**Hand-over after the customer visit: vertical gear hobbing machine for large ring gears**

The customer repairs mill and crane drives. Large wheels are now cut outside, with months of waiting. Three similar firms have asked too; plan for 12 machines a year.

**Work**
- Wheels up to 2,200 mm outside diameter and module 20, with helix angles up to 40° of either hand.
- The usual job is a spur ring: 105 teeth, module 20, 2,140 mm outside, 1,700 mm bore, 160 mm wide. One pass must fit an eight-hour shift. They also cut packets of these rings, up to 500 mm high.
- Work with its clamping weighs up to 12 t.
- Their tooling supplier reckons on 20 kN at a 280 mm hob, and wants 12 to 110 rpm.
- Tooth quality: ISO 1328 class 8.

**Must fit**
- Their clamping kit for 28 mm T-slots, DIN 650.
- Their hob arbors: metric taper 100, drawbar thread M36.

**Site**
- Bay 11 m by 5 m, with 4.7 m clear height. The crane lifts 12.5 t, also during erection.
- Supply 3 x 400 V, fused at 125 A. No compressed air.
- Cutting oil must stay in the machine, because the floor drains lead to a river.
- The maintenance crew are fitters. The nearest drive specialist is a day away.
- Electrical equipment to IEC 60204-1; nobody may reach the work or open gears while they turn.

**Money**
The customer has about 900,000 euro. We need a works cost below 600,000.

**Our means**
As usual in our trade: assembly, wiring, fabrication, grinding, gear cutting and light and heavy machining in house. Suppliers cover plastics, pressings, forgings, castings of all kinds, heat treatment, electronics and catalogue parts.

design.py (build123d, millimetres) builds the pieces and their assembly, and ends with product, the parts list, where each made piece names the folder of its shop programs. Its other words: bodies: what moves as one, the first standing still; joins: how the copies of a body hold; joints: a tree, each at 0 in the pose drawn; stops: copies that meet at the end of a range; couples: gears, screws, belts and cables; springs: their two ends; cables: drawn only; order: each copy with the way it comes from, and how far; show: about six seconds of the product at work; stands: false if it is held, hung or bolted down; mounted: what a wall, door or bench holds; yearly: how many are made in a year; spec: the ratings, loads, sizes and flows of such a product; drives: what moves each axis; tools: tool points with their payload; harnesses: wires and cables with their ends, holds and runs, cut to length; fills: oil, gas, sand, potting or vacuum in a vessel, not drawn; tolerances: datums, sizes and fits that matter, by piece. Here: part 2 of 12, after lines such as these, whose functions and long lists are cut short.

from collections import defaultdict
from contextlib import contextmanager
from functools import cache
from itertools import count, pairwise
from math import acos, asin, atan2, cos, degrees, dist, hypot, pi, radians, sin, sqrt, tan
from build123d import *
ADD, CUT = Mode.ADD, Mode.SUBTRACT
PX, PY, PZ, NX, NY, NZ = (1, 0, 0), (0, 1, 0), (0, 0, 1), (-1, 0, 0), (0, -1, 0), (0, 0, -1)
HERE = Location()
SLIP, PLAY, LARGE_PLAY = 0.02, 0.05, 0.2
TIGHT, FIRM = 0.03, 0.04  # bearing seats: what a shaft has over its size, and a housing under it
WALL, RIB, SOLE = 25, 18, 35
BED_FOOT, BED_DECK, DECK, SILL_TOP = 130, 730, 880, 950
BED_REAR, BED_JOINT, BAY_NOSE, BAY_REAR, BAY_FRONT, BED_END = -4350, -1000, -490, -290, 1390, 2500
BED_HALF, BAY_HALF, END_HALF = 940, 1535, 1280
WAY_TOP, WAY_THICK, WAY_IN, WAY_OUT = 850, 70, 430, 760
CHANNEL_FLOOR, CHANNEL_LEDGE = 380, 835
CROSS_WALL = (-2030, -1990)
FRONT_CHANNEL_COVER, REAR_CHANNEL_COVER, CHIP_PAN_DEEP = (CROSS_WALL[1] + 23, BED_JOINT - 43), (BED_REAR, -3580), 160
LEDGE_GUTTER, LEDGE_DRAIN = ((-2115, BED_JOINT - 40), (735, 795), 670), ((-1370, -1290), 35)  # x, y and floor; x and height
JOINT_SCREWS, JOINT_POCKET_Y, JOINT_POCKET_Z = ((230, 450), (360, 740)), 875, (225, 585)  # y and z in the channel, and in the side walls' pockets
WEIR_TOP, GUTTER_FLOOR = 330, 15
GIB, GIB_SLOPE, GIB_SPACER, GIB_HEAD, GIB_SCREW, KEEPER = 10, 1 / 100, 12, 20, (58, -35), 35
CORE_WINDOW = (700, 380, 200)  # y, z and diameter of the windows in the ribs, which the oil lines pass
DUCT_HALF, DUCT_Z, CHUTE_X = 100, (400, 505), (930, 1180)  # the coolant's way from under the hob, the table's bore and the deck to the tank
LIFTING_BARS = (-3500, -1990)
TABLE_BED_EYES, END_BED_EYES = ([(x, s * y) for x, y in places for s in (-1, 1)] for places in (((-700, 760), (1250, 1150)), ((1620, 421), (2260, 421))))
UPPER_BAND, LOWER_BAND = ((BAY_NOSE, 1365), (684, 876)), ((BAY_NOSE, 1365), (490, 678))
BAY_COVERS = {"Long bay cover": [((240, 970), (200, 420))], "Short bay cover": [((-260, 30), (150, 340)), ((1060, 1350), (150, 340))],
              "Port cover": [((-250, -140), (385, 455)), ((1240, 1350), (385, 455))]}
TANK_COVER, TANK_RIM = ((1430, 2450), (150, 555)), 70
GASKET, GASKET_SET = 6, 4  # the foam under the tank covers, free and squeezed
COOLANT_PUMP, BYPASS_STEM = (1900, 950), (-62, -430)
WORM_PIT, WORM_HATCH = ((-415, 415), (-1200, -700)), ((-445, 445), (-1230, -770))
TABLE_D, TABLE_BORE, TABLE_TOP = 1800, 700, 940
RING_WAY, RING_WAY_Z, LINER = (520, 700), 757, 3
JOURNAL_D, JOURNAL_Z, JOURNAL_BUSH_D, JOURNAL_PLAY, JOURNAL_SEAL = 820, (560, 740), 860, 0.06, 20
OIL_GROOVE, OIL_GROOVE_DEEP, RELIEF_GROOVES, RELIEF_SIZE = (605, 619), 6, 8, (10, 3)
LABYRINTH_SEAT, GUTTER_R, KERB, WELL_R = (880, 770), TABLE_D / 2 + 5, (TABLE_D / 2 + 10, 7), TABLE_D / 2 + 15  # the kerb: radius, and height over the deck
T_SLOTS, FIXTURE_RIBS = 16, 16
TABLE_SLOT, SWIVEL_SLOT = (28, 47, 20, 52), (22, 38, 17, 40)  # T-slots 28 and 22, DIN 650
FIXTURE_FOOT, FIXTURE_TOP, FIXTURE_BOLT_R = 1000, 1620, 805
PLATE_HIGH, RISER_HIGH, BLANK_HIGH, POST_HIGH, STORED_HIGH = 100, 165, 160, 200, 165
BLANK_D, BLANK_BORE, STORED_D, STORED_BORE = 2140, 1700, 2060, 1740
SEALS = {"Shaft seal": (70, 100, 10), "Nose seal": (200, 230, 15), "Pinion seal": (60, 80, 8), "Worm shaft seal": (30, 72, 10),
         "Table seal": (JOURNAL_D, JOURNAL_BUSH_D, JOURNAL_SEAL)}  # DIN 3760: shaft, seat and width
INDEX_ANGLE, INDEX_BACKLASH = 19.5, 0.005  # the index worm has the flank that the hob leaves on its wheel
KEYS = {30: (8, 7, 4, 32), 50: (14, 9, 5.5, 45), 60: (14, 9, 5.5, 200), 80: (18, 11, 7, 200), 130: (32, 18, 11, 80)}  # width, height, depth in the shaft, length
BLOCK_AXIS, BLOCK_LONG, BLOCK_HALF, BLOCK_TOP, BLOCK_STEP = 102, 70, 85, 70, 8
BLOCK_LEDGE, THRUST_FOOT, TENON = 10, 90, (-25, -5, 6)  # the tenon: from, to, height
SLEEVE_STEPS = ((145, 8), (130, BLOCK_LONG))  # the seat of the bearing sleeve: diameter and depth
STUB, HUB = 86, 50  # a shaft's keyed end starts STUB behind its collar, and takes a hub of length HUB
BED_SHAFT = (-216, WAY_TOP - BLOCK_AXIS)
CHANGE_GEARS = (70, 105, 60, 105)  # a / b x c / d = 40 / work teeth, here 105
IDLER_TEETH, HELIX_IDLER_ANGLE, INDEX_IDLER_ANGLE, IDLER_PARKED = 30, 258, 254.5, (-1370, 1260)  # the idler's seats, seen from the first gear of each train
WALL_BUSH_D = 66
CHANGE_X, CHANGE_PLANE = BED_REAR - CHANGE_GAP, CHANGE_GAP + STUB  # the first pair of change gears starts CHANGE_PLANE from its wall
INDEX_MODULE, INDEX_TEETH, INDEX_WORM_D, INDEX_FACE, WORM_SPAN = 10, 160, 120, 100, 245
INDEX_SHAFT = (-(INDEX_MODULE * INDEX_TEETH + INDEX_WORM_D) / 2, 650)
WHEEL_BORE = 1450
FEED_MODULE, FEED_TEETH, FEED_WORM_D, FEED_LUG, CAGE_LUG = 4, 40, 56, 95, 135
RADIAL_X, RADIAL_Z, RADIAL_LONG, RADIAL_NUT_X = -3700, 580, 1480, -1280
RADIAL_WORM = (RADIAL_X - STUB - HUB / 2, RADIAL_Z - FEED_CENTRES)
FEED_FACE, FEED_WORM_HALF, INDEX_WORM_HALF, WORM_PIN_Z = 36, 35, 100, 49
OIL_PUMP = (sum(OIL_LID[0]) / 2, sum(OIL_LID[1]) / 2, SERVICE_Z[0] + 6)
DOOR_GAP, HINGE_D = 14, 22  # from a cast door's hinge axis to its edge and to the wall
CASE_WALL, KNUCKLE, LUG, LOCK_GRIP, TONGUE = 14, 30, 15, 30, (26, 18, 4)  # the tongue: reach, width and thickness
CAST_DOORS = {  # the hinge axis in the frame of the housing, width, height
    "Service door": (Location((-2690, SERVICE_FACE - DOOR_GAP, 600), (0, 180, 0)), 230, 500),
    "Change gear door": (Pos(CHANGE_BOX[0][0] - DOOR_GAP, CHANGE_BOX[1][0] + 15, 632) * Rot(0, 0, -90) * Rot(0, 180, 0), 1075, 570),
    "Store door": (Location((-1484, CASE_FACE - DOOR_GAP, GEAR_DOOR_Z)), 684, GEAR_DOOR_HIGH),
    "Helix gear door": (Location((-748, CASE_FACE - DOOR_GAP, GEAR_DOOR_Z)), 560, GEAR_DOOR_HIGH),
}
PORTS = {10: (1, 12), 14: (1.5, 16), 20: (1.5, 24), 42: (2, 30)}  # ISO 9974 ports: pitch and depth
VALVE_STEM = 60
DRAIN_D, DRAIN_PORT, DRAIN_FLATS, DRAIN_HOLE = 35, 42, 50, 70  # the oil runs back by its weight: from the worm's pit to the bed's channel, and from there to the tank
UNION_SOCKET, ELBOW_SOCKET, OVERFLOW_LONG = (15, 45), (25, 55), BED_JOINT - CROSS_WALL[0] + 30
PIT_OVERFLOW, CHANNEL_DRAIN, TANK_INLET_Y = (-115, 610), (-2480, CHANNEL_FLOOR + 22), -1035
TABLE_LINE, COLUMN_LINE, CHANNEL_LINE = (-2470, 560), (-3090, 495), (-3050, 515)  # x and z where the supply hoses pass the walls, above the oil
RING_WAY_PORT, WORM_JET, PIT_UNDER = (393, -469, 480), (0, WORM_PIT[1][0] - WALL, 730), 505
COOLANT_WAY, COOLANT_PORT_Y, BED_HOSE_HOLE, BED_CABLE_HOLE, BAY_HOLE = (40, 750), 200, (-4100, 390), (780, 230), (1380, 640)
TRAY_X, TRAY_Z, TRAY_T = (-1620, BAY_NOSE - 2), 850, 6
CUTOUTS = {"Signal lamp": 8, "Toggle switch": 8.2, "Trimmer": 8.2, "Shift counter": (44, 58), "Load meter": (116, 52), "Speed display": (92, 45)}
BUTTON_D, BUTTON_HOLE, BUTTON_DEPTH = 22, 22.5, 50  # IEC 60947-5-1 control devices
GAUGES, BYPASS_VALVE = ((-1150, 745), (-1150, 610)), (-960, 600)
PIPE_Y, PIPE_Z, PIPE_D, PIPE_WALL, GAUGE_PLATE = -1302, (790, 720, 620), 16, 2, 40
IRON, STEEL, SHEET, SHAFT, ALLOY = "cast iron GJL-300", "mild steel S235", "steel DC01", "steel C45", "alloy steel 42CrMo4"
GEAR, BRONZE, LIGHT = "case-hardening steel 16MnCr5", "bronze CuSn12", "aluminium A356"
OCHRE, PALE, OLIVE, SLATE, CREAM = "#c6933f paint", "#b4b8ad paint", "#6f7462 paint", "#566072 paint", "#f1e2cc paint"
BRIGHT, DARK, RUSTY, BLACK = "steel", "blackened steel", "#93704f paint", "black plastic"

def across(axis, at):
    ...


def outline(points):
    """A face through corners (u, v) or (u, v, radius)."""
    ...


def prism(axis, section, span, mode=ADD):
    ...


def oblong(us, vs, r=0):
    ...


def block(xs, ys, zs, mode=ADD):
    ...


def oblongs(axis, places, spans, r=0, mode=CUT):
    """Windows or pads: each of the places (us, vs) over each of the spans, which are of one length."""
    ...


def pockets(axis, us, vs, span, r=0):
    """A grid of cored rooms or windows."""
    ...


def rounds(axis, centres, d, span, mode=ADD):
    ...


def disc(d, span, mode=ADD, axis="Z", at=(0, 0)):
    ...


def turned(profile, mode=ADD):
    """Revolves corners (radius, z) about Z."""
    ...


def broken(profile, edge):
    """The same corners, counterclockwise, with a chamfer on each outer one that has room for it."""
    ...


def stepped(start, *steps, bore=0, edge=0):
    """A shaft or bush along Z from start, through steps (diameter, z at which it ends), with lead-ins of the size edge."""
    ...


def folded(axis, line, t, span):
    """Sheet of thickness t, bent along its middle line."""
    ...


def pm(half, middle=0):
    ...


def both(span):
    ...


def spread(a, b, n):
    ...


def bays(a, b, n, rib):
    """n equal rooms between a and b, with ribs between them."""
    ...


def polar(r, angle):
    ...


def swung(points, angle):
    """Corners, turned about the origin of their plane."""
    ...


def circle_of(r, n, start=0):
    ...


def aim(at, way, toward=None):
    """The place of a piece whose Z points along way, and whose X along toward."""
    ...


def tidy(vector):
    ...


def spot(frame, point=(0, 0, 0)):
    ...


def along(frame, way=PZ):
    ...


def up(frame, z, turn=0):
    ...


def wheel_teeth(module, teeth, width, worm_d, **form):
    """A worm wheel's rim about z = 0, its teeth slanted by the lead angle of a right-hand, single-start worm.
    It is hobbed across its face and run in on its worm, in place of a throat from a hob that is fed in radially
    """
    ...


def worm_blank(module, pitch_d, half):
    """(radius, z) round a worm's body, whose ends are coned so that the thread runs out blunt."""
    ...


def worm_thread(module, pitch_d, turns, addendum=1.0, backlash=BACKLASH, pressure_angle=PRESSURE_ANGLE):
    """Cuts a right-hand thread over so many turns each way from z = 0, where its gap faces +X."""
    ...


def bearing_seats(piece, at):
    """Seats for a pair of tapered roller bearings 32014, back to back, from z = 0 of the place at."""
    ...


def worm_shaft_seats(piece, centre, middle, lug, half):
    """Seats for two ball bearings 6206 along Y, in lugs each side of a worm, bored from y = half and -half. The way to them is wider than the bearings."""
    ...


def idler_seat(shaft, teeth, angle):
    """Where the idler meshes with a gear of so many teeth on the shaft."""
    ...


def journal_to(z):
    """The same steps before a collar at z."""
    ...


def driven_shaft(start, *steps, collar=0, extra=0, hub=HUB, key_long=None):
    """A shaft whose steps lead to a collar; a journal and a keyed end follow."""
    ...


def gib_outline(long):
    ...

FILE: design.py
def taper_gib(long):
    """From its thick end at x = 0. It is set by grinding the spacer under its head."""
    head = (-GIB_SPACER - GIB_HEAD, -GIB_SPACER)
    *body, (_, thick) = gib_outline(long)[1:]
    prism("Z", [(head[0], PLAY), *body, (head[1], thick + GIB_SLOPE * GIB_SPACER), (head[1], 75), (head[0], 75)], (2 - WAY_THICK, 0))


def gib_seat(at, long):
    extrude(at * Pos(0, 0, LINER) * outline(gib_outline(long)), WAY_THICK + 2 * LINER, dir=along(at, NZ), mode=CUT)


def way_liner(long, wide, groove):
    """A liner about its middle, with an oil groove cut through it along the points groove."""
    block(pm(long / 2), pm(wide / 2), (0, LINER))
    prism("Z", [(x, y - 5) for x, y in groove] + [(x, y + 5) for x, y in groove[::-1]], (0, LINER), CUT)


def box_tube(w, h, wall, span, axis="Z"):
    prism(axis, oblong(pm(w / 2), pm(h / 2), 2 * wall), span)
    prism(axis, oblong(pm(w / 2 - wall), pm(h / 2 - wall), wall), span, CUT)


def hexagon(flats):
    return circle_of(flats / sqrt(3), 6)


def hull(centre_a, r_a, centre_b, r_b):
    """The outline round two circles that lie on the first axis, a left of b."""
    lean = 90 + degrees(asin((r_b - r_a) / (centre_b - centre_a)))
    (a, ha), (b, hb) = polar(r_a, lean), polar(r_b, lean)
    a, b = a + centre_a, b + centre_b
    return Face(Wire([Edge.make_three_point_arc((a, ha), (centre_a - r_a, 0), (a, -ha)), Edge.make_line((a, -ha), (b, -hb)),
                      Edge.make_three_point_arc((b, -hb), (centre_b + r_b, 0), (b, hb)), Edge.make_line((b, hb), (a, ha))]))


def inset(spans, by):
    return [(a + by, b - by) for a, b in spans]


def hinge_heights(high):
    return pm(high / 2 - 80)


def cast_door(piece, machined):
    """A dished door. Its hinge axis is Z, it reaches along +X and faces -Y."""
    _, wide, high = CAST_DOORS[piece]
    face = ((DOOR_GAP, DOOR_GAP + wide), pm(high / 2))
    with BuildPart(mode=Mode.PRIVATE) as door:
        prism("Y", oblong(*face, 30), (-10, DOOR_GAP - PLAY))
        fillet(door.faces().sort_by(Axis.Y)[0].edges(), 6)
        prism("Y", oblong(*inset(face, 12), 18), (-2, DOOR_GAP), CUT)
        for z in hinge_heights(high):
            disc(HINGE_D, pm((KNUCKLE - LARGE_PLAY) / 2, z))
            block((0, DOOR_GAP + 8), pm(8), pm((KNUCKLE - LARGE_PLAY) / 2, z))
        block(pm(HINGE_D), (-HINGE_D, -10), face[1], CUT)
    add(door.part)
    if machined:
        for z, way in zip(inset([hinge_heights(high)], -KNUCKLE / 2)[0], (PZ, NZ)):
            hole(piece, "drill", (0, 0, z), way, 10.2, KNUCKLE)
        holes(piece)


def doorway(piece, door):
    """The opening and the hinge lugs for a cast door."""
    at, wide, high = CAST_DOORS[door]
    with BuildPart(mode=Mode.PRIVATE) as lugs:
        for z in (middle + side for middle in hinge_heights(high) for side in pm((KNUCKLE + LUG) / 2)):
            disc(HINGE_D, pm(LUG / 2, z))
            block(pm(HINGE_D / 2), (0, DOOR_GAP + 4), pm(LUG / 2, z))
    with BuildPart(mode=Mode.PRIVATE) as opening:
        prism("Y", oblong((DOOR_GAP + 20, DOOR_GAP + wide - 20), pm(high / 2 - 20), 20), (0, DOOR_GAP + CASE_WALL + 1))
    add(at * lugs.part)
    add(at * opening.part, mode=CUT)
    for z, way in zip(inset([hinge_heights(high)], -KNUCKLE / 2 - LUG)[0], (PZ, NZ)):
        hole(piece, "ream", spot(up(at, z)), along(at, way), 10, KNUCKLE + 2 * LUG)


def cutouts(devices, between, span):
    for name, spots in devices.items():
        size = CUTOUTS.get(name, BUTTON_HOLE)
        spots = [(u, v) for u, v in spots if between[0] < u < between[1]]
        if spots and isinstance(size, tuple):
            pockets("Z", [pm(size[0] / 2, u) for u, _ in spots], [pm(size[1] / 2, v) for _, v in spots], span)
        elif spots:
            rounds("Z", spots, size, span, CUT)


HOLES = defaultdict(dict)  # piece: its holes; the layout notes those of the screws as it places them
SEATS = defaultdict(list)  # piece: the kind and place of each bearing block that is bolted to it


def hole(piece, kind, at, way, d, depth, pitch=None):
    """Notes a hole that leads from at along way. kind: clear, sink, drill, ream, bore or tap."""
    entry = {"kind": kind, "at": tidy(at), "along": tidy(way), "d": d, "depth": depth, **({"pitch": pitch or PITCHES[d]} if kind == "tap" else {})}
    HOLES[piece][(kind, d, *(round(v, 1) for v in at))] = entry


def port(piece, at, way, d, bore=0, reach=0):
    """Notes an oil port, and the drilling behind it."""
    pitch, depth = PORTS[d]
    hole(piece, "tap", at, way, d, depth, pitch)
    if bore:
        hole(piece, "drill", at, way, bore, reach)


def eye_bolt_holes(piece, d, places, z):
    """Notes threads for eye bolts ISO 3266 in a face that looks up."""
    for at in places:
        hole(piece, "tap", (*at, z), NZ, d, 2 * d)


def holes(piece):
    """Cuts all holes that are noted for the piece."""
    if HOLES[piece]:
        add([Solid.make_cylinder(h["d"] / 2, h["depth"], Plane(h["at"], z_dir=h["along"])) for h in HOLES[piece].values()], mode=CUT)


def block_seats(piece, machined=True):
    """A pad under each bearing block, with a ledge that lines it up, or with the groove for a thrust block's tenon."""
    for kind, at in SEATS[piece]:
        with BuildPart(mode=Mode.PRIVATE) as pad:
            if kind == "Thrust block":
                block((-BLOCK_AXIS - 40, -BLOCK_AXIS), pm(BLOCK_HALF + 5), (-THRUST_FOOT, BLOCK_LONG))
            else:
                block((-BLOCK_AXIS - 40, -BLOCK_AXIS), (-BLOCK_HALF, BLOCK_HALF + 15), (0, BLOCK_LONG))
                block((-BLOCK_AXIS, BLOCK_LEDGE - BLOCK_AXIS), (BLOCK_HALF, BLOCK_HALF + 15), (0, BLOCK_LONG))
        add(at * pad.part)
        if machined and kind == "Thrust block":
            extrude(at * (across("X", -BLOCK_AXIS) * outline(oblong(pm(BLOCK_HALF + 5), TENON[:2]))), TENON[2] + 1, dir=along(at, NX), mode=CUT)


# ---------------------------------------------------------------- pieces

PIECES = {}


def made(name, material, finish, **more):
    PIECES[name] = {"folder": name.lower().replace(" ", "_").replace("-", "_"), "material": material, "finish": finish, **more}
    return cache


def bought(name, what, finish=None, grams=None, material="steel", **more):
    PIECES[name] = {"bought": what, **({"finish": finish, "material": material} if finish else {}), **({"grams": grams} if grams else {}), **more}
    return cache


def thread(male, d, pitch, a, b, at=(0, 0), axis="Z"):
    ends = [tuple(across(axis, v).from_local_coords(at)) for v in (a, b)]
    return {"male": male, "d": d, "pitch": pitch, "from": ends[0], "to": ends[1]}


def nut_thread(collar=0, way=1):
    return thread(True, 70, 2, collar + way * (BLOCK_LONG - 1), collar + way * STUB)


# ---- beds

CHANNEL_PORT = aim((CHANNEL_DRAIN[0], -WAY_IN - 5, CHANNEL_DRAIN[1]), NY)
BUSH_NIPPLE = (sum(CROSS_WALL) / 2, BED_SHAFT[0], CHANNEL_LEDGE)
RELIEFS = [swung(oblong((OIL_GROOVE[0] + 2, RING_WAY[1] + 8), pm(RELIEF_SIZE[0] / 2), 4), 360 * (k + 0.5) / RELIEF_GROOVES) for k in range(RELIEF_GROOVES)]


@made("Column bed", IRON, OCHRE)
def make_column_bed(machined=True):
    length, under_way, seat = (BED_REAR, BED_JOINT), WAY_TOP - WAY_THICK, RADIAL_Z - BLOCK_AXIS
    half = [(BED_HALF, BED_FOOT), (BED_HALF, BED_DECK, 15), (WAY_OUT - 60, BED_DECK), (WAY_OUT - 60, under_way), (WAY_OUT, under_way), (WAY_OUT, WAY_TOP),
            (WAY_IN, WAY_TOP), (WAY_IN, CHANNEL_LEDGE)]
    rooms = bays(BED_REAR + 40, BED_JOINT - 40, 6, RIB)
    channels = [(BED_REAR + 40, CROSS_WALL[0]), (CROSS_WALL[1], BED_JOINT - 40)]
    with BuildPart() as p:
        prism("X", half + [(-y, *rest) for y, *rest in half[::-1]], length)
        pockets("Z", rooms, both((WAY_IN + 5, BED_HALF - WALL)), (BED_FOOT + SOLE, BED_DECK - WALL), 20)
        pockets("Z", rooms, both((WAY_IN + 5, WAY_OUT - 60 - WALL)), (BED_DECK - WALL, under_way), 20)
        pockets("Z", inset(rooms, 90), both((WAY_IN + 70, BED_HALF - 220)), (BED_FOOT, BED_FOOT + SOLE), 60)
        pockets("Z", rooms, both((12, WAY_IN - 25)), (BED_FOOT, CHANNEL_FLOOR - WALL), 20)
        pockets("Z", channels, [pm(WAY_IN - 25)], (CHANNEL_FLOOR, WAY_TOP), 20)
        rounds("X", [(y, CORE_WINDOW[1]) for y in pm(CORE_WINDOW[0])], CORE_WINDOW[2], (rooms[0][1], BED_JOINT), CUT)
        # the seat of the radial screw, and the oil bath of its worm between two lugs
        block((RADIAL_WORM[0] - 60, RADIAL_X + THRUST_FOOT), pm(FEED_LUG + 30), (CHANNEL_FLOOR, seat))
        for ys in both((FEED_LUG, FEED_LUG + 30)):
            block(pm(41, RADIAL_WORM[0]), ys, (seat, RADIAL_WORM[1] + 45))
        block(pm(41, RADIAL_WORM[0]), pm(FEED_LUG), (CHANNEL_FLOOR, seat), CUT)
        pockets("Z", [(RADIAL_X - 40, RADIAL_X + THRUST_FOOT - WALL)], both((12, FEED_LUG + 5)), (CHANNEL_FLOOR - WALL, seat - 40), 20)
        for ys in both((WAY_IN - 25, BED_HALF)):  # tubes through the cores, for the worm's shaft and bearings
            disc(WALL_BUSH_D + 2 * RIB, ys, ADD, "Y", RADIAL_WORM)
            disc(WALL_BUSH_D, ys, CUT, "Y", RADIAL_WORM)
        # a gutter in each ledge takes what the trays and the apron shed, and drains under the way into the front channel.
        # It lies inward of the index shaft's bore; the ledge beside it is sunk, over a floor of its own
        (xs, ys, floor), (drain_x, drain_high) = LEDGE_GUTTER, LEDGE_DRAIN
        oblongs("Z", [(inset([xs], -RIB)[0], side) for side in both((ys[0] - RIB, ys[1] + RIB))], [(floor - RIB, BED_DECK - WALL)], mode=ADD)
        oblongs("Z", [(inset([xs], -RIB)[0], side) for side in both((ys[1], BED_HALF - WALL))], [(BED_DECK - 20 - RIB, BED_DECK - WALL)], mode=ADD)
        oblongs("Y", [inset([drain_x, (floor, floor + drain_high)], -RIB)], both((WAY_IN, ys[0])), mode=ADD)
        pockets("Z", [xs], both(ys), (floor, BED_DECK), 15)
        pockets("Z", inset([xs], 15), both((ys[1], BED_HALF - WALL)), (BED_DECK - 20, BED_DECK))
        pockets("Z", [(TRAY_X[0] + 10, xs[1] - 15)], both((ys[1], BED_HALF)), (BED_DECK - 20, BED_DECK))
        oblongs("Y", [(drain_x, (floor, floor + drain_high))], both((WAY_IN - 25, ys[0])))
        # pockets for the joint's screws in the side girders
        bolt_pockets = [((BED_JOINT - 190, BED_JOINT - 40), pm(45, z)) for z in JOINT_POCKET_Z]
        oblongs("Y", [inset(spans, -WALL) for spans in bolt_pockets], both((JOINT_POCKET_Y - 45 - WALL, BED_HALF)), mode=ADD)
        oblongs("Y", bolt_pockets, both((JOINT_POCKET_Y - 45, BED_HALF)), 15)
        block((CROSS_WALL[1], CROSS_WALL[1] + 20), pm(WAY_IN - 25), (CHANNEL_LEDGE - CHIP_PAN_DEEP - 10, CHANNEL_LEDGE))  # shuts the bed shaft's bore
        # brackets of the two shafts that end in the change gear box
        for y, z in (BED_SHAFT, INDEX_SHAFT):
            block((CHANGE_X - BLOCK_LONG, BED_REAR), pm(BLOCK_HALF - 5, y), (z - BLOCK_AXIS - 50, z - BLOCK_AXIS))
        disc(90, length, CUT, "X", INDEX_SHAFT)
        disc(90, (BED_REAR, BED_REAR + 40), CUT, "X", BED_SHAFT)
        # pockets for the lifting bars
        oblongs("Y", [(pm(110, x), (BED_FOOT + 30, 315)) for x in LIFTING_BARS], both((BED_HALF - 110, BED_HALF)), mode=ADD)
        oblongs("Y", [(pm(85, x), (190, 290)) for x in LIFTING_BARS], both((BED_HALF - 85, BED_HALF)), 15)
        # the ways in and out for oil, coolant and cables
        rounds("Y", [TABLE_LINE, COLUMN_LINE], 60, (-BED_HALF, WALL - BED_HALF), CUT)
        disc(DRAIN_HOLE, (-BED_HALF, WALL - BED_HALF), CUT, "Y", CHANNEL_DRAIN)
        disc(DRAIN_HOLE, (channels[1][1], BED_JOINT), CUT, "X", PIT_OVERFLOW)
        disc(36, (-WAY_IN - 5, 25 - WAY_IN), CUT, "Y", CHANNEL_LINE)
        disc(100, (BED_HALF - WALL, BED_HALF), CUT, "Y", BED_HOSE_HOLE)
        disc(60, (BED_REAR, BED_REAR + 40), CUT, "X", BED_CABLE_HOLE)
        # the cross wall parts the oil behind it from the coolant before it, which leaves by the table bed's duct
        disc(DRAIN_D + 10, CROSS_WALL, CUT, "X", PIT_OVERFLOW)
        block((channels[1][1], BED_JOINT), pm(DUCT_HALF), DUCT_Z, CUT)
        block_seats("Column bed", machined)
        if machined:
            worm_shaft_seats("Column bed", RADIAL_WORM, 0, FEED_LUG, FEED_LUG + 30)
            hole("Column bed", "bore", (CROSS_WALL[0], *BED_SHAFT), PX, 55, CROSS_WALL[1] - CROSS_WALL[0] + 3)
            port("Column bed", BUSH_NIPPLE, NZ, 10, 6, CHANNEL_LEDGE - BED_SHAFT[1] - 25)
            for s in (-1, 1):
                hole("Column bed", "bore", (RADIAL_WORM[0], s * BED_HALF, RADIAL_WORM[1]), (0, -s, 0), *SEALS["Worm shaft seal"][1:])
            hole("Column bed", "tap", (BED_REAR, *idler_seat(BED_SHAFT, CHANGE_GEARS[0], INDEX_IDLER_ANGLE)), PX, 24, 40)
            port("Column bed", spot(CHANNEL_PORT), PY, DRAIN_PORT)
            holes("Column bed")
    return p.part


@made("Table bed", IRON, OCHRE)
def make_table_bed(machined=True):
    pit_floor, under_ring, (ledge_r, ledge_z) = INDEX_SHAFT[1] - BLOCK_AXIS, RING_WAY_Z - 50, LABYRINTH_SEAT
    bay_rooms = bays(BAY_REAR + WALL, BAY_FRONT - 50, 3, RIB), bays(WALL - BAY_HALF, BAY_HALF - WALL, 5, RIB)
    neck_rooms = [(BED_JOINT + 50, BAY_REAR)], bays(WALL - BED_HALF, BED_HALF - WALL, 3, RIB)
    window_y, window_z, window_d = CORE_WINDOW
    with BuildPart() as p:
        prism("Z", [(BAY_REAR, -BAY_HALF), (BAY_FRONT, -BAY_HALF, 20), (BAY_FRONT, BAY_HALF, 20), (BAY_REAR, BAY_HALF)], (BED_FOOT, DECK))
        block((BED_JOINT, BAY_REAR), pm(BED_HALF), (BED_FOOT, DECK))
        block((BAY_NOSE, BAY_REAR), pm(BAY_HALF), (520, DECK))
        for ys in both((BAY_HALF - 25, BAY_HALF)):
            block((BAY_NOSE, BAY_FRONT - 20), ys, (DECK, SILL_TOP - 5))
        for xs, ys in (bay_rooms, neck_rooms):
            pockets("Z", xs, ys, (BED_FOOT + SOLE, DECK - WALL), 20)
            pockets("Z", inset(xs, 90), inset(ys, 130), (BED_FOOT, BED_FOOT + SOLE), 30)
        pockets("X", both((BED_HALF + 20, BAY_HALF - 60)), [(550, DECK - WALL)], (BAY_NOSE + WALL, BAY_REAR + WALL + 1), 20)
        # windows in the ribs, and hand holes behind the covers and bands
        rounds("X", [(y, window_z) for y in pm(window_y)], window_d, (BED_JOINT, BAY_FRONT - 100), CUT)
        rounds("X", [(y, 700) for y in pm(1370)], window_d, (0, BAY_FRONT - 100), CUT)
        oblongs("Y", [(pm(window_d / 2, sum(xs) / 2), pm(window_d / 2, window_z)) for xs in bay_rooms[0]], both((880, BED_HALF)), 60)
        disc(80, (BAY_FRONT - 50, BAY_FRONT), CUT, "X", BAY_HOLE)
        oblongs("Y", [inset(spans, 37) for spans in BAY_COVERS["Long bay cover"]], [(-BAY_HALF, WALL - BAY_HALF)], 25)
        covered = [*BAY_COVERS["Short bay cover"], *((xs, band[1]) for xs in ((-110, 110), (1080, 1350)) for band in (UPPER_BAND, LOWER_BAND))]
        oblongs("Y", [inset(spans, 37) for spans in covered], both((BAY_HALF - WALL, BAY_HALF)), 25)
        # the pot under the table: centre bearing, ring way and the index wheel's oil pit
        disc(2 * (WELL_R + 30), (pit_floor - WALL, DECK))
        disc(2 * (RING_WAY[0] + 30), (BED_FOOT, pit_floor))
        block(*inset(WORM_PIT, -WALL), (520, DECK))
        block((BAY_REAR, WORM_PIT[0][1] + WALL), inset(WORM_PIT, -WALL)[1], (PIT_UNDER, 520))
        disc(130, (BED_JOINT, WORM_PIT[0][0]), axis="X", at=INDEX_SHAFT)
        disc(DRAIN_HOLE, (BED_JOINT, -WELL_R), axis="X", at=PIT_OVERFLOW)
        block((BED_JOINT, BAY_FRONT), pm(DUCT_HALF + RIB), inset([DUCT_Z], -RIB)[0])
        block(inset([CHUTE_X], -RIB)[0], pm(DUCT_HALF + RIB), (DUCT_Z[1], DECK))
        turned([(0, DUCT_Z[0]), (RING_WAY[0], DUCT_Z[0]), (RING_WAY[0], under_ring), (JOURNAL_BUSH_D / 2 + 45, under_ring), (JOURNAL_BUSH_D / 2 + 45, JOURNAL_Z[0] - 25),
                (JOURNAL_D / 2 + 5, JOURNAL_Z[0] - 25), (JOURNAL_D / 2 + 5, JOURNAL_Z[0]), (JOURNAL_BUSH_D / 2, JOURNAL_Z[0]), (JOURNAL_BUSH_D / 2, JOURNAL_Z[1]),
                (RING_WAY[0], JOURNAL_Z[1]), (RING_WAY[0], RING_WAY_Z), (RING_WAY[1], RING_WAY_Z), (RING_WAY[1], pit_floor), (ledge_r, pit_floor), (ledge_r, ledge_z),
                (WELL_R, ledge_z), (WELL_R, DECK), (0, DECK)], CUT)
        turned(oblong((RING_WAY[0] + 30, RING_WAY[1] - 30), (pit_floor - WALL, under_ring)), CUT)
        disc(2 * RING_WAY[0], (BED_FOOT, DUCT_Z[0] - RIB), CUT)
        block(WORM_PIT[0], (WORM_PIT[1][0], WORM_PIT[1][1] - 20), (pit_floor, DECK - WALL), CUT)
        block(*inset(WORM_HATCH, 30), (pit_floor, DECK), CUT)
        disc(90, (BED_JOINT, WORM_PIT[0][0]), CUT, "X", INDEX_SHAFT)
        disc(45, (RING_WAY_PORT[2], under_ring), at=RING_WAY_PORT[:2])
        block(pm(25), (-RING_WAY[1] - 5, 30 - RING_WAY[0]), (JOURNAL_Z[1] - 18, JOURNAL_Z[1]), CUT)  # the oil inside the ring way runs back under it to the pit
        # the coolant's duct, its chute from the deck, and the labyrinth's drain into the chute
        block((BED_JOINT, BAY_FRONT), pm(DUCT_HALF), DUCT_Z, CUT)
        block(CHUTE_X, pm(DUCT_HALF), (DUCT_Z[1], DECK), CUT)
        block(inset([CHUTE_X], -10)[0], pm(DUCT_HALF + 10), (DECK - 6, DECK), CUT)
        block((WELL_R - 10, CHUTE_X[0]), pm(DUCT_HALF), (ledge_z + GUTTER_FLOOR, ledge_z + 50), CUT)
        # pad and jacking pocket on the face toward the end bed
        oblongs("X", [(ys, (550, 845)) for ys in both(pm(22, 1475))], [(BAY_FRONT, BAY_FRONT + 25)], mode=ADD)
        pockets("X", both(pm(50, 1345)), [(270, 385)], (BAY_FRONT - 35, BAY_FRONT), 15)
        rounds("Z", TABLE_BED_EYES, 80, (DECK - 80, DECK))
        block_seats("Table bed", machined)
        if machined:
            eye_bolt_holes("Table bed", 30, TABLE_BED_EYES, DECK)
            # open grooves vent the ring groove into the pit: the oil wets the way at 0.2 bar, and can't lift the table
            turned(oblong(OIL_GROOVE, (RING_WAY_Z - OIL_GROOVE_DEEP, RING_WAY_Z)), CUT)
            extrude([across("Z", RING_WAY_Z) * outline(points) for points in RELIEFS], RELIEF_SIZE[1], dir=NZ, mode=CUT)
            port("Table bed", RING_WAY_PORT, PZ, 14, 10, RING_WAY_Z - RING_WAY_PORT[2])
            port("Table bed", WORM_JET, PY, 14, 2, WALL)
            port("Table bed", (BED_JOINT, *PIT_OVERFLOW), PX, DRAIN_PORT, 32, 15 - ledge_r - BED_JOINT)  # the overflow keeps the worm dipped
            for z in PIPE_Z:
                hole("Table bed", "tap", (BAY_FRONT, PIPE_Y, z), NX, 20, 50, 1.5)
            hole("Table bed", "bore", (BED_JOINT, *INDEX_SHAFT), PX, 100, 10)
            holes("Table bed")
    return p.part


@made("End bed", IRON, OCHRE)
def make_end_bed(machined=True):
    """The seat of an optional tailstock column; its inside is the coolant tank, where the fines settle before a weir."""
    rooms = bays(WALL - END_HALF, END_HALF - WALL, 3, RIB)
    with BuildPart() as p:
        prism("Z", [(BAY_FRONT, -END_HALF), (BED_END, -END_HALF, 25), (BED_END, END_HALF, 25), (BAY_FRONT, END_HALF)], (BED_FOOT, DECK))
        pockets("Z", [(BAY_FRONT + 40, BED_END - WALL)], rooms, (BED_FOOT + SOLE + 5, DECK - WALL), 20)
        prism("Y", oblong(*inset(TANK_COVER, TANK_RIM), 50), pm(END_HALF), CUT)
        block(TANK_COVER[0], (rooms[1][1], rooms[2][0]), (BED_FOOT, WEIR_TOP))
        block((BAY_FRONT, BAY_FRONT + 40), pm(DUCT_HALF), DUCT_Z, CUT)
        for ys in both((330, 520)):
            block((BAY_FRONT + 40, BED_END - 160), ys, (DECK, DECK + 20))
        disc(150, (DECK - WALL, DECK), CUT, at=COOLANT_PUMP)
        rounds("Z", END_BED_EYES, 70, (DECK - 50, DECK))
        if machined:
            eye_bolt_holes("End bed", 24, END_BED_EYES, DECK + 20)
            holes("End bed")
    return p.part


@made("Drain grate", STEEL, DARK)
def make_drain_grate():
    """Keeps the chips out of the chute"""
    with BuildPart() as p:
        prism("Z", oblong(inset([CHUTE_X], -7)[0], pm(DUCT_HALF + 7), 8), (0, 6))
        pockets("Z", bays(*inset([CHUTE_X], 12)[0], 12, 12), both((8, DUCT_HALF - 12)), (0, 6), 3)
    return p.part


GUTTER_OUTLET = oblong((GUTTER_R - 30, WELL_R + 25), pm(DUCT_HALF), 16)


@made("Labyrinth ring", IRON, OLIVE)
def make_labyrinth_ring(machined=True):
    """A gutter under the table's skirt. Its two walls keep the coolant from the index wheel and worm; its one outlet faces the chute"""
    deck, lip, outside = DECK - LABYRINTH_SEAT[1], TABLE_D / 2 - 40, WELL_R - LARGE_PLAY / 2
    top = deck + KERB[1]
    with BuildPart() as p:
        turned([(lip - 15, 0), (outside, 0), (outside, deck), (KERB[0], deck), (KERB[0], top), (GUTTER_R, top), (GUTTER_R, GUTTER_FLOOR), (lip, GUTTER_FLOOR), (lip, 55), (lip - 15, 55)])
        if machined:
            prism("Z", GUTTER_OUTLET, (GUTTER_FLOOR, top), CUT)
            holes("Labyrinth ring")
    return p.part


for kind, size in SEALS.items():
    bought(kind, "radial shaft seal DIN 3760 {}x{}x{}, NBR".format(*size), "black rubber", material="rubber NBR")


@cache
def make_seal(kind):
    """Its lip faces +Z, toward the oil."""
    shaft, seat, wide = SEALS[kind]
    r, rim = shaft / 2, seat / 2
    with BuildPart() as p:
        turned([(r + 2, 0), (rim, 0), (rim, wide), (rim - 3, wide), (rim - 3, 3), (r + 4, 3), (r + 3, wide - 1), (r, wide - 1), (r, wide - 3)])
    return p.part


@bought("Sealing cap", "end cover seal {1}x{2}, NBR".format(*SEALS["Worm shaft seal"]), "black rubber", material="rubber NBR")
def make_sealing_cap():
    _, seat, wide = SEALS["Worm shaft seal"]
    with BuildPart() as p:
        disc(seat, (0, wide))
        disc(seat - 6, (3, wide), CUT)
    return p.part


@bought("Levelling mount", "wedge levelling mount 120 x 240 x 130, 100 kN, with stud M24", "#5d574d paint", 16000, threads=[thread(True, 24, 3, 0, 24)])
def make_levelling_mount():
    with BuildPart() as p:
        prism("X", [(-120, -BED_FOOT), (120, -BED_FOOT), (120, 0), (-70, 0), (-70, -95), (-90, -95), (-90, -15), (-120, -15)], pm(60))
        for xs in both((45, 60)):
            prism("X", [(-70, -90), (120, -90), (120, -55), (-70, -35)], xs, CUT)
        disc(24, (-125, -60), axis="Y", at=(0, -60))
        prism("Y", [(u, v - 60) for u, v in hexagon(36)], (-140, -120))
        disc(24, (0, 24))
    return p.part


def cover_plate(name, spans, t, r=20):
    """A flat cover about the middle of its underside."""
    prism("Z", oblong(*(pm((b - a) / 2) for a, b in spans), r), (0, t))
    holes(name)


@made("Upper band", STEEL, OCHRE)
def make_upper_band():
    with BuildPart() as p:
        cover_plate("Upper band", UPPER_BAND, 5, 4)
    return p.part


@made("Lower band", STEEL, OCHRE)
def make_lower_band():
    (x0, x1), (z0, z1) = LOWER_BAND
    with BuildPart() as p:
        prism("Y", [(x0, z0 + 30), (BAY_REAR, z0 + 30), (BAY_REAR, z0), (x1, z0), (x1, z1), (x0, z1)], pm(2.5))
        holes("Lower band")
    return p.part


@made("Long bay cover", STEEL, OCHRE)
def make_long_bay_cover():
    with BuildPart() as p:
        cover_plate("Long bay cover", BAY_COVERS["Long bay cover"][0], 5)
    return p.part


@made("Short bay cover", STEEL, OCHRE)
def make_short_bay_cover():
    with BuildPart() as p:
        cover_plate("Short bay cover", BAY_COVERS["Short bay cover"][0], 5)
    return p.part


@made("Port cover", STEEL, OCHRE)
def make_port_cover():
    with BuildPart() as p:
        cover_plate("Port cover", BAY_COVERS["Port cover"][0], 5, 8)
    return p.part


@made("Sill strip", STEEL, OCHRE)
def make_sill_strip():
    with BuildPart() as p:
        cover_plate("Sill strip", ((BAY_NOSE, BAY_FRONT), (DECK, SILL_TOP)), 8, 3)
    return p.part


@made("Tank cover", STEEL, OCHRE)
def make_tank_cover():
    with BuildPart() as p:
        cover_plate("Tank cover", TANK_COVER, 5, 40)
    return p.part


@made("Tank gasket", "foam", "black rubber")
def make_tank_gasket():
    """Closed-cell nitrile, which bears the cutting oil."""
    with BuildPart() as p:
        cover_plate("Tank gasket", TANK_COVER, GASKET, 40)
        prism("Z", oblong(*(pm((b - a) / 2 - TANK_RIM) for a, b in TANK_COVER), 50), (0, GASKET), CUT)
        rounds("Z", [h["at"][:2] for h in HOLES["Tank cover"].values()], 10, (0, GASKET), CUT)
    return p.part


@made("Worm hatch", STEEL, DARK)
def make_worm_hatch():
    with BuildPart() as p:
        cover_plate("Worm hatch", WORM_HATCH, 5)
        disc(2 * KERB[0] + 1, (0, 5), CUT, at=(0, -sum(WORM_HATCH[1]) / 2))
    return p.part


@made("Front channel cover", STEEL, DARK)
def make_front_channel_cover():
    """Dished into a pan of 100 l under the hob: it keeps the chips, which are shovelled out, and lets the coolant through its slots"""
    half, t, rim = (FRONT_CHANNEL_COVER[1] - FRONT_CHANNEL_COVER[0]) / 2, 3, WAY_IN - 35
    side = [(WAY_IN - 1, t / 2), (rim, t / 2), (rim - CHIP_PAN_DEEP, t / 2 - CHIP_PAN_DEEP)]
    with BuildPart() as p:
        folded("X", side + [(-y, z) for y, z in side[::-1]], t, pm(half))
        pockets("Z", [pm(2, x) for x in spread(*pm(half - 40), 20)], both((20, 190)), pm(2 * t, -CHIP_PAN_DEEP))
    return p.part


@made("Rear channel cover", STEEL, DARK)
def make_rear_channel_cover():
    with BuildPart() as p:
        cover_plate("Rear channel cover", (REAR_CHANNEL_COVER, pm(WAY_IN - 1)), 5, 3)
    return p.part


GAUGE_FACE = ((PIPE_Y - 20, -1010), (525, 835))
GAUGE_PLUGS = [*((GAUGE_FACE[0][1], z, PY) for _, z in GAUGES), (PIPE_Y, GAUGE_FACE[1][0], NZ), (PIPE_Y, GAUGE_FACE[1][1], PZ)]


@made("Gauge manifold", STEEL, PALE)
def make_gauge_manifold():
    """The lowest pipe brings the oil from the table's valve to the lower gauge; behind a jet, the upper gauge and pipes carry that of the ring way."""
    (_, edge), (low, high) = GAUGE_FACE
    with BuildPart() as p:
        prism("X", oblong(*GAUGE_FACE, 8), (0, GAUGE_PLATE))
        for z in PIPE_Z:
            port("Gauge manifold", (0, PIPE_Y, z), PX, 20)
        for y, z in GAUGES:
            port("Gauge manifold", (GAUGE_PLATE, y, z), NX, 20)
        for (y, z, way), reach in zip(GAUGE_PLUGS, (edge - PIPE_Y + 10, edge - PIPE_Y + 10, PIPE_Z[1] - 30 - low, high - PIPE_Z[1])):
            port("Gauge manifold", (GAUGE_PLATE / 2, y, z), -Vector(way), 10, 6 if way == PY else 7, reach)
        hole("Gauge manifold", "drill", (GAUGE_PLATE / 2, PIPE_Y, PIPE_Z[1]), NZ, 3, 32)
        holes("Gauge manifold")
        with Locations((GAUGE_PLATE / 2, PIPE_Y, PIPE_Z[1] - 29)):  # the drill's point leads into the jet
            Cone(3.5, 0.2, 2, mode=CUT)
    return p.part


@bought("Screw plug", "screw plug DIN 906 M10x1", DARK, threads=[thread(True, 10, 1, 0, -8)])
def make_screw_plug():
    with BuildPart() as p:
        disc(10, (-8, 0))
        prism("Z", hexagon(5), (-4, 0), CUT)
    return p.part


@bought("Drain union", "cutting ring union 35 x M42x2", "zinc steel", threads=[thread(True, DRAIN_PORT, 2, 0, -20)])
def make_drain_union():
    with BuildPart() as p:
        stepped(-20, (DRAIN_PORT, UNION_SOCKET[1]))
        for span in ((0, 12), (20, UNION_SOCKET[1])):
            prism("Z", hexagon(DRAIN_FLATS), span)
        disc(DRAIN_D, UNION_SOCKET, CUT)
        disc(DRAIN_D - 2 * PIPE_WALL, (-20, UNION_SOCKET[0]), CUT)
    return p.part


@bought("Drain elbow", "adjustable cutting ring elbow 35 x M42x2", "zinc steel", threads=[thread(True, DRAIN_PORT, 2, 0, -11)])
def make_drain_elbow():
    """Its socket faces +X."""
    high, bore = CHANNEL_DRAIN[1] - OIL_PUMP[2], DRAIN_D - 2 * PIPE_WALL
    with BuildPart() as p:
        stepped(-11, (DRAIN_PORT, high))
        prism("Z", hexagon(DRAIN_FLATS), (0, 12))
        prism("Y", oblong(pm(ELBOW_SOCKET[0]), pm(ELBOW_SOCKET[0], high), 4), pm(23))
        prism("X", [(y, z + high) for y, z in hexagon(DRAIN_FLATS)], ELBOW_SOCKET)
        disc(DRAIN_D, ELBOW_SOCKET, CUT, "X", (0, high))
        disc(bore, (0, ELBOW_SOCKET[0]), CUT, "X", (0, high))
        disc(bore + 2, (-11, high + 18), CUT)
    return p.part


@made("Overflow pipe", STEEL, BRIGHT)
def make_overflow_pipe():
    with BuildPart() as p:
        stepped(UNION_SOCKET[0], (DRAIN_D, OVERFLOW_LONG), bore=DRAIN_D - 2 * PIPE_WALL)
    return p.part


@made("Drain pipe", STEEL, BRIGHT)
def make_drain_pipe():
    with BuildPart() as p:
        stepped(UNION_SOCKET[0], (DRAIN_D, CHANNEL_PORT.position.Y - TANK_INLET_Y - ELBOW_SOCKET[0]), bore=DRAIN_D - 2 * PIPE_WALL)
    return p.part


@made("Gauge pipe", STEEL, OCHRE)
def make_gauge_pipe():
    with BuildPart() as p:
        stepped(10, (PIPE_D, BED_END - BAY_FRONT - 10), bore=PIPE_D - 2 * PIPE_WALL)
    return p.part


@bought("Pipe union", "cutting ring union 16 x M20x1.5", "zinc steel", threads=[thread(True, 20, 1.5, 0, -14)])
def make_pipe_union():
    with BuildPart() as p:
        prism("Z", hexagon(30), (0, 34))
        disc(20, (-14, 0))
        disc(PIPE_D, (10, 34), CUT)
        disc(PIPE_D - 4, (-14, 10), CUT)
    return p.part


GAUGE = "pressure gauge 100 mm, 0 to 40 bar, back entry M20x1.5"


@bought("Pressure gauge", GAUGE, "#2b2b30 paint", 500, threads=[thread(True, 20, 1.5, 0, -14)])
def make_pressure_gauge():
    with BuildPart() as p:
        stepped(-14, (20, 0), (28, 8), (96, 38), (102, 48))
        disc(92, (41, 43), CUT)
        disc(88, (43, 48), CUT)
    return p.part


@bought("Gauge dial", GAUGE, "#e4e4ea paint", None, "aluminium")
def make_gauge_dial():
    with BuildPart() as p:
        stepped(41, (92, 43), (10, 45))
        with Locations((0, 0, 43)), PolarLocations(36, 9, -45, 270, endpoint=True):
            Box(9, 1.2, 0.8, mode=CUT)
        prism("Z", [polar(34, 225), polar(12, 30), polar(12, 60)], (43, 44))
    return p.part


@bought("Valve body", "needle valve M20x1.5, 40 bar, with spindle", "brass", 190, "brass", threads=[thread(True, 20, 1.5, 0, -12)])
def make_valve_body():
    with BuildPart() as p:
        prism("Z", hexagon(36), (0, 14))
        stepped(-VALVE_STEM, (18, -12), (20, 14), (26, 30))
        disc(12.1, (0, 30), CUT)
    return p.part


@bought("Valve spindle", "needle valve M20x1.5, 40 bar, with spindle", BRIGHT, 50)
def make_valve_spindle():
    with BuildPart() as p:
        disc(12, (PLAY, 36))
        block(pm(4.5), pm(4.5), (36, 49))
        holes("Valve spindle")
    return p.part

def hand_wheel(d, rim):
    """On a 9 mm square."""
    turned(oblong((d / 2 - rim, d / 2), pm(rim / 2, 7), 0.3 * rim))
    disc(26, (0, 17))
    with Locations((0, 0, 7)), PolarLocations(d / 4 - 1, 3, 90):
        Box(d / 2 - rim, 0.7 * rim, 0.36 * rim)
    block(pm(4.55), pm(4.55), (-1, 14), CUT)


@bought("Large hand wheel", "spoked hand wheel 180, square 9", BLACK, 450, "bakelite")
def make_large_hand_wheel():
    with BuildPart() as p:
        hand_wheel(180, 22)
        holes("Large hand wheel")
    return p.part


@bought("Small hand wheel", "spoked hand wheel 80, square 9", "aluminium", 90, "aluminium")
def make_small_hand_wheel():
    with BuildPart() as p:
        hand_wheel(80, 13)
        holes("Small hand wheel")
    return p.part


# ---- table, fixture and work

def t_slot(throat, wide, high, floor):
    """A DIN 650 section under v = 0."""
    half = [(throat / 2, 1), (throat / 2, high - floor), (wide / 2, high - floor), (wide / 2, -floor)]
    return half + [(-u, v) for u, v in half[::-1]]


def table_section():
    under, wheel_seat, r, bore = RING_WAY_Z + LINER, INDEX_SHAFT[1] + INDEX_FACE / 2, TABLE_D / 2, TABLE_BORE / 2
    journal, pilot, foot = (JOURNAL_D - JOURNAL_PLAY) / 2, (WHEEL_BORE - LARGE_PLAY) / 2, JOURNAL_Z[0] + 5
    return [(bore, foot), (journal - 3, foot), (journal, foot + 8), (journal, under + 70), (RING_WAY[0] - 10, under + 70), (RING_WAY[0] - 10, under), (708, under),
            (708, wheel_seat - 15), (pilot - 2, wheel_seat - 15), (pilot, wheel_seat - 13), (pilot, wheel_seat), (785, wheel_seat), (785, under + 70), (r - 30, under + 70),
            (r - 30, under + 40), (r, under + 40), (r, TABLE_TOP - 3), (r - 3, TABLE_TOP), (bore, TABLE_TOP)]


@made("Table", IRON, "#6b5a4c paint")
def make_table(machined=True):
    room = Plane.XY.offset(RING_WAY_Z + 38) * outline([(550, -75, 20), (800, -125), (800, 125), (550, 75, 20)])
    slot = Plane.YZ.offset(TABLE_BORE / 2 - 10) * Pos(0, TABLE_TOP) * outline(t_slot(*TABLE_SLOT))
    with BuildPart() as p:
        turned(table_section())
        extrude([Rot(0, 0, 360 * (k + 0.5) / T_SLOTS) * room for k in range(T_SLOTS)], 80, dir=PZ, mode=CUT)
        if machined:
            for k in range(T_SLOTS):
                extrude(Rot(0, 0, 360 * k / T_SLOTS) * slot, TABLE_D / 2, mode=CUT)
            holes("Table")
    return p.part


@made("Table liner", "PTFE slideway liner", "#3f6b62 plastic")
def make_table_liner():
    with BuildPart() as p:
        stepped(0, (2 * RING_WAY[1], LINER), bore=2 * RING_WAY[0])
    return p.part


@made("Table bush", BRONZE, "bronze")
def make_table_bush():
    """It is scraped to the table's journal once it is pressed in, and is drawn and turned at that size"""
    with BuildPart() as p:
        stepped(0, (JOURNAL_BUSH_D + 0.09, JOURNAL_Z[1] - JOURNAL_Z[0] - JOURNAL_SEAL), bore=JOURNAL_D, edge=3)
        disc(JOURNAL_D + 6, (110, 120), CUT)  # spreads the oil that spills from the ring way
    return p.part


@made("Index wheel", BRONZE, "bronze")
def make_index_wheel():
    with BuildPart() as p:
        wheel_teeth(INDEX_MODULE, INDEX_TEETH, INDEX_FACE, INDEX_WORM_D, root_r=2.5, backlash=INDEX_BACKLASH, pressure_angle=INDEX_ANGLE)
        disc(WHEEL_BORE, pm(INDEX_FACE), CUT)
        holes("Index wheel")
    return p.part


@made("Index worm", "nitriding steel 31CrMoV9", BRIGHT, threads=[nut_thread(WORM_SPAN), nut_thread(-WORM_SPAN, -1)])
def make_index_worm(machined=True):
    """It is located at its far end; the driven end floats in a roller bearing."""
    with BuildPart() as p:
        driven_shaft(-WORM_SPAN - STUB, *journal_to(-WORM_SPAN), (80, WORM_SPAN + BLOCK_LONG - 25), collar=WORM_SPAN)
        turned(worm_blank(INDEX_MODULE, INDEX_WORM_D, INDEX_WORM_HALF))
        if machined:
            worm_thread(INDEX_MODULE, INDEX_WORM_D, 4, backlash=INDEX_BACKLASH, pressure_angle=INDEX_ANGLE)
    return p.part


@made("Fixture", IRON, OLIVE)
def make_fixture(machined=True):
    rib = outline([(720, FIXTURE_FOOT), (835, FIXTURE_FOOT), (930, FIXTURE_TOP - 80), (720, FIXTURE_TOP - 80)])
    with BuildPart() as p:
        turned([(660, TABLE_TOP), (855, TABLE_TOP), (855, FIXTURE_FOOT), (735, FIXTURE_FOOT), (735, FIXTURE_TOP - 80), (935, FIXTURE_TOP - 80), (935, FIXTURE_TOP),
                (705, FIXTURE_TOP), (705, FIXTURE_FOOT, 20), (660, FIXTURE_FOOT)])
        for k in range(FIXTURE_RIBS):
            extrude(Rot(0, 0, 360 * (k + 0.5) / FIXTURE_RIBS) * (Plane.XZ * rib), 16, both=True)
        if machined:
            holes("Fixture")
    return p.part


@bought("Table T-nut", "T-slot nut DIN 508 M24 x 28", DARK)
def make_table_t_nut():
    with BuildPart() as p:
        block(pm(22), pm(22), (-18, 0))
        block(pm(22), pm(13.8), (0, 18))
        holes("Table T-nut")
    return p.part


@made("Fixture plate", STEEL, "#7d684e paint")
def make_fixture_plate():
    with BuildPart() as p:
        stepped(0, (1935, PLATE_HIGH), bore=1410, edge=2)
        holes("Fixture plate")
    return p.part


@made("Riser ring", STEEL, "#7f6852 paint")
def make_riser_ring():
    with BuildPart() as p:
        stepped(0, (1860, RISER_HIGH), bore=BLANK_BORE, edge=2)
        eye_bolt_holes("Riser ring", 16, circle_of(890, 3), RISER_HIGH)
        holes("Riser ring")
    return p.part


@bought("Gear blank", "the user's work: forged and turned ring, still without teeth", "#9a6c4b paint", prop=True)
def make_gear_blank():
    with BuildPart() as p:
        stepped(0, (BLANK_D, BLANK_HIGH), bore=BLANK_BORE)
        chamfer(p.edges().filter_by(GeomType.CIRCLE), 4)
    return p.part


@made("Strap clamp", SHAFT, BRIGHT)
def make_strap_clamp():
    with BuildPart() as p:
        prism("Y", [(-75, 0), (110, 0), (110, 20), (70, 45), (-75, 45)], pm(35))
        prism("Z", oblong((-30, 13), pm(13), 12.9), (0, 45), CUT)
    return p.part


@bought("Clamp stud", "clamping stud DIN 6379 M24 x 450", DARK, threads=[thread(True, 24, 3, 0, -35), thread(True, 24, 3, 255, 415)])
def make_clamp_stud():
    with BuildPart() as p:
        disc(24, (-35, 415))
    return p.part


@bought("Collar nut", "collar nut DIN 6331 M24", DARK, threads=[thread(False, 24, 3, 0, 36)])
def make_collar_nut():
    with BuildPart() as p:
        disc(45, (0, 6))
        prism("Z", hexagon(36), (6, 36))
        disc(24, (0, 36), CUT)
    return p.part


@made("Clamp heel", SHAFT, DARK)
def make_clamp_heel():
    with BuildPart() as p:
        stepped(0, (45, RISER_HIGH + BLANK_HIGH), edge=2)
    return p.part


@made("Stacking post", SHAFT, BRIGHT)
def make_stacking_post():
    with BuildPart() as p:
        disc(70, (0, POST_HIGH))
        chamfer(p.edges().filter_by(GeomType.CIRCLE), 2)
    return p.part


@bought("Ring blank", "the user's work: forged and turned ring", RUSTY, prop=True)
def make_ring_blank():
    with BuildPart() as p:
        stepped(0, (STORED_D, STORED_HIGH), bore=STORED_BORE)
        chamfer(p.edges().filter_by(GeomType.CIRCLE), 9)
        holes("Ring blank")
    return p.part


@bought("Lifting eye", "swivel lifting eye M30, which comes and goes with the user's work", DARK, prop=True, threads=[thread(True, 30, 3.5, 0, -45)])
def make_lifting_eye():
    with BuildPart() as p:
        stepped(-45, (30, 0), (60, 60), (36, 85))
        with Locations((0, 0, 135)):
            Torus(52, 11, rotation=(90, 0, 0))
    return p.part


# ---- shafts, gears and their bearings

def block_outline():
    half = [(-BLOCK_AXIS, BLOCK_HALF), (38, BLOCK_HALF), (38, 52, 10), (BLOCK_TOP, 30)]
    return half + [(x, -y, *rest) for x, y, *rest in half[::-1]]


def block_body(*steps):
    """steps: the heights at which its foot is stepped for the vise."""
    prism("Z", block_outline(), (0, BLOCK_LONG))
    for z in steps:
        block((-BLOCK_AXIS, -BLOCK_TOP), pm(BLOCK_HALF), pm(BLOCK_STEP, z), CUT)


@made("Bearing block", IRON, OLIVE)
def make_bearing_block():
    with BuildPart() as p:
        block_body(0, BLOCK_LONG)
        bearing_seats("Bearing block", HERE)
        holes("Bearing block")
    return p.part


@made("Thrust block", IRON, OLIVE)
def make_thrust_block():
    """Its tenon takes the thrust of a screw or worm. The index pair has 0.1 of backlash; sliding the worm's blocks in their screw holes takes up 0.5 of wear."""
    with BuildPart() as p:
        block_body(BLOCK_LONG)
        block((-BLOCK_AXIS, 35 - BLOCK_AXIS), pm(BLOCK_HALF), (-THRUST_FOOT, 0))
        block((-BLOCK_AXIS - TENON[2], -BLOCK_AXIS), pm(BLOCK_HALF), (TENON[0] + SLIP, TENON[1]))
        bearing_seats("Thrust block", HERE)
        holes("Thrust block")
    return p.part


@made("Bearing sleeve", SHAFT, BRIGHT)
def make_bearing_sleeve():
    """It is pressed into the column's wall, and the mitre gear's thrust bears on its collar."""
    (collar, deep), (d, long) = SLEEVE_STEPS
    with BuildPart() as p:
        turned(broken([((110 - FIRM) / 2, 0), (collar / 2 - 0.5, 0), (collar / 2 - 0.5, deep), (d / 2 + TIGHT, deep), (d / 2 + TIGHT, long), ((110 - FIRM) / 2, long),
                       ((110 - FIRM) / 2, long - 25), (50, long - 25), (50, 25), ((110 - FIRM) / 2, 25)], 1))
    return p.part


BEARINGS = {"Taper bearing": ("tapered roller bearing 32014, 70 x 110 x 25, greased, with face seal", 70, 110, 25), "Nose bearing": ("tapered roller bearing 32030 P5, 150 x 225 x 48", 150, 225, 48),
            "Tail bearing": ("tapered roller bearing 32022 P5, 110 x 170 x 38", 110, 170, 38), "Worm bearing": ("BEARING 6206", 30, 62, 16), "Sheave bearing": ("BEARING 6210", 50, 90, 20),
            "Roller bearing": ("cylindrical roller bearing NU 2014, 70 x 110 x 24", 70, 110, 24)}
for kind, (what, *_) in BEARINGS.items():
    bought(f"{kind} inner", what, BRIGHT)
    bought(f"{kind} outer", what, BRIGHT)


@cache
def make_bearing_ring(kind, outer):
    _, bore, outside, wide = BEARINGS[kind]
    race = bore + 0.32 * (outside - bore)
    with BuildPart() as p:
        if outer:
            stepped(0, (outside, wide), bore=race + 0.1)
            for span in ((0, 0.3), (wide - 0.3, wide)):
                disc(outside - 0.25 * (outside - bore), span, CUT)
        else:
            stepped(0, (race, wide), bore=bore)
    return p.part


def slotted_nut(d, outside, wide):
    stepped(0, (outside, wide), bore=d)
    with PolarLocations(outside / 2, 4):
        Box(7, 8, 2 * wide, mode=CUT)


@bought("Lock nut", "lock nut KM14 M70x2", DARK, threads=[thread(False, 70, 2, 0, 12)])
def make_lock_nut():
    with BuildPart() as p:
        slotted_nut(70, 92, 12)
    return p.part


@bought("Spindle nut", "lock nut KM22 M110x2", DARK, threads=[thread(False, 110, 2, 0, 19)])
def make_spindle_nut():
    with BuildPart() as p:
        slotted_nut(110, 145, 19)
    return p.part


@cache
def make_key(d, length=None):
    (width, height, depth, _), length = KEYS[d], length or KEYS[d][3]
    with BuildPart() as p:
        prism("X", oblong(pm(width / 2), pm(length / 2), width / 2 - 0.01), (d / 2 - depth, d / 2 - depth + height))
    return p.part


@made("End washer", SHAFT, DARK)
def make_end_washer():
    with BuildPart() as p:
        stepped(0, (64, 8), edge=1)
        holes("End washer")
    return p.part
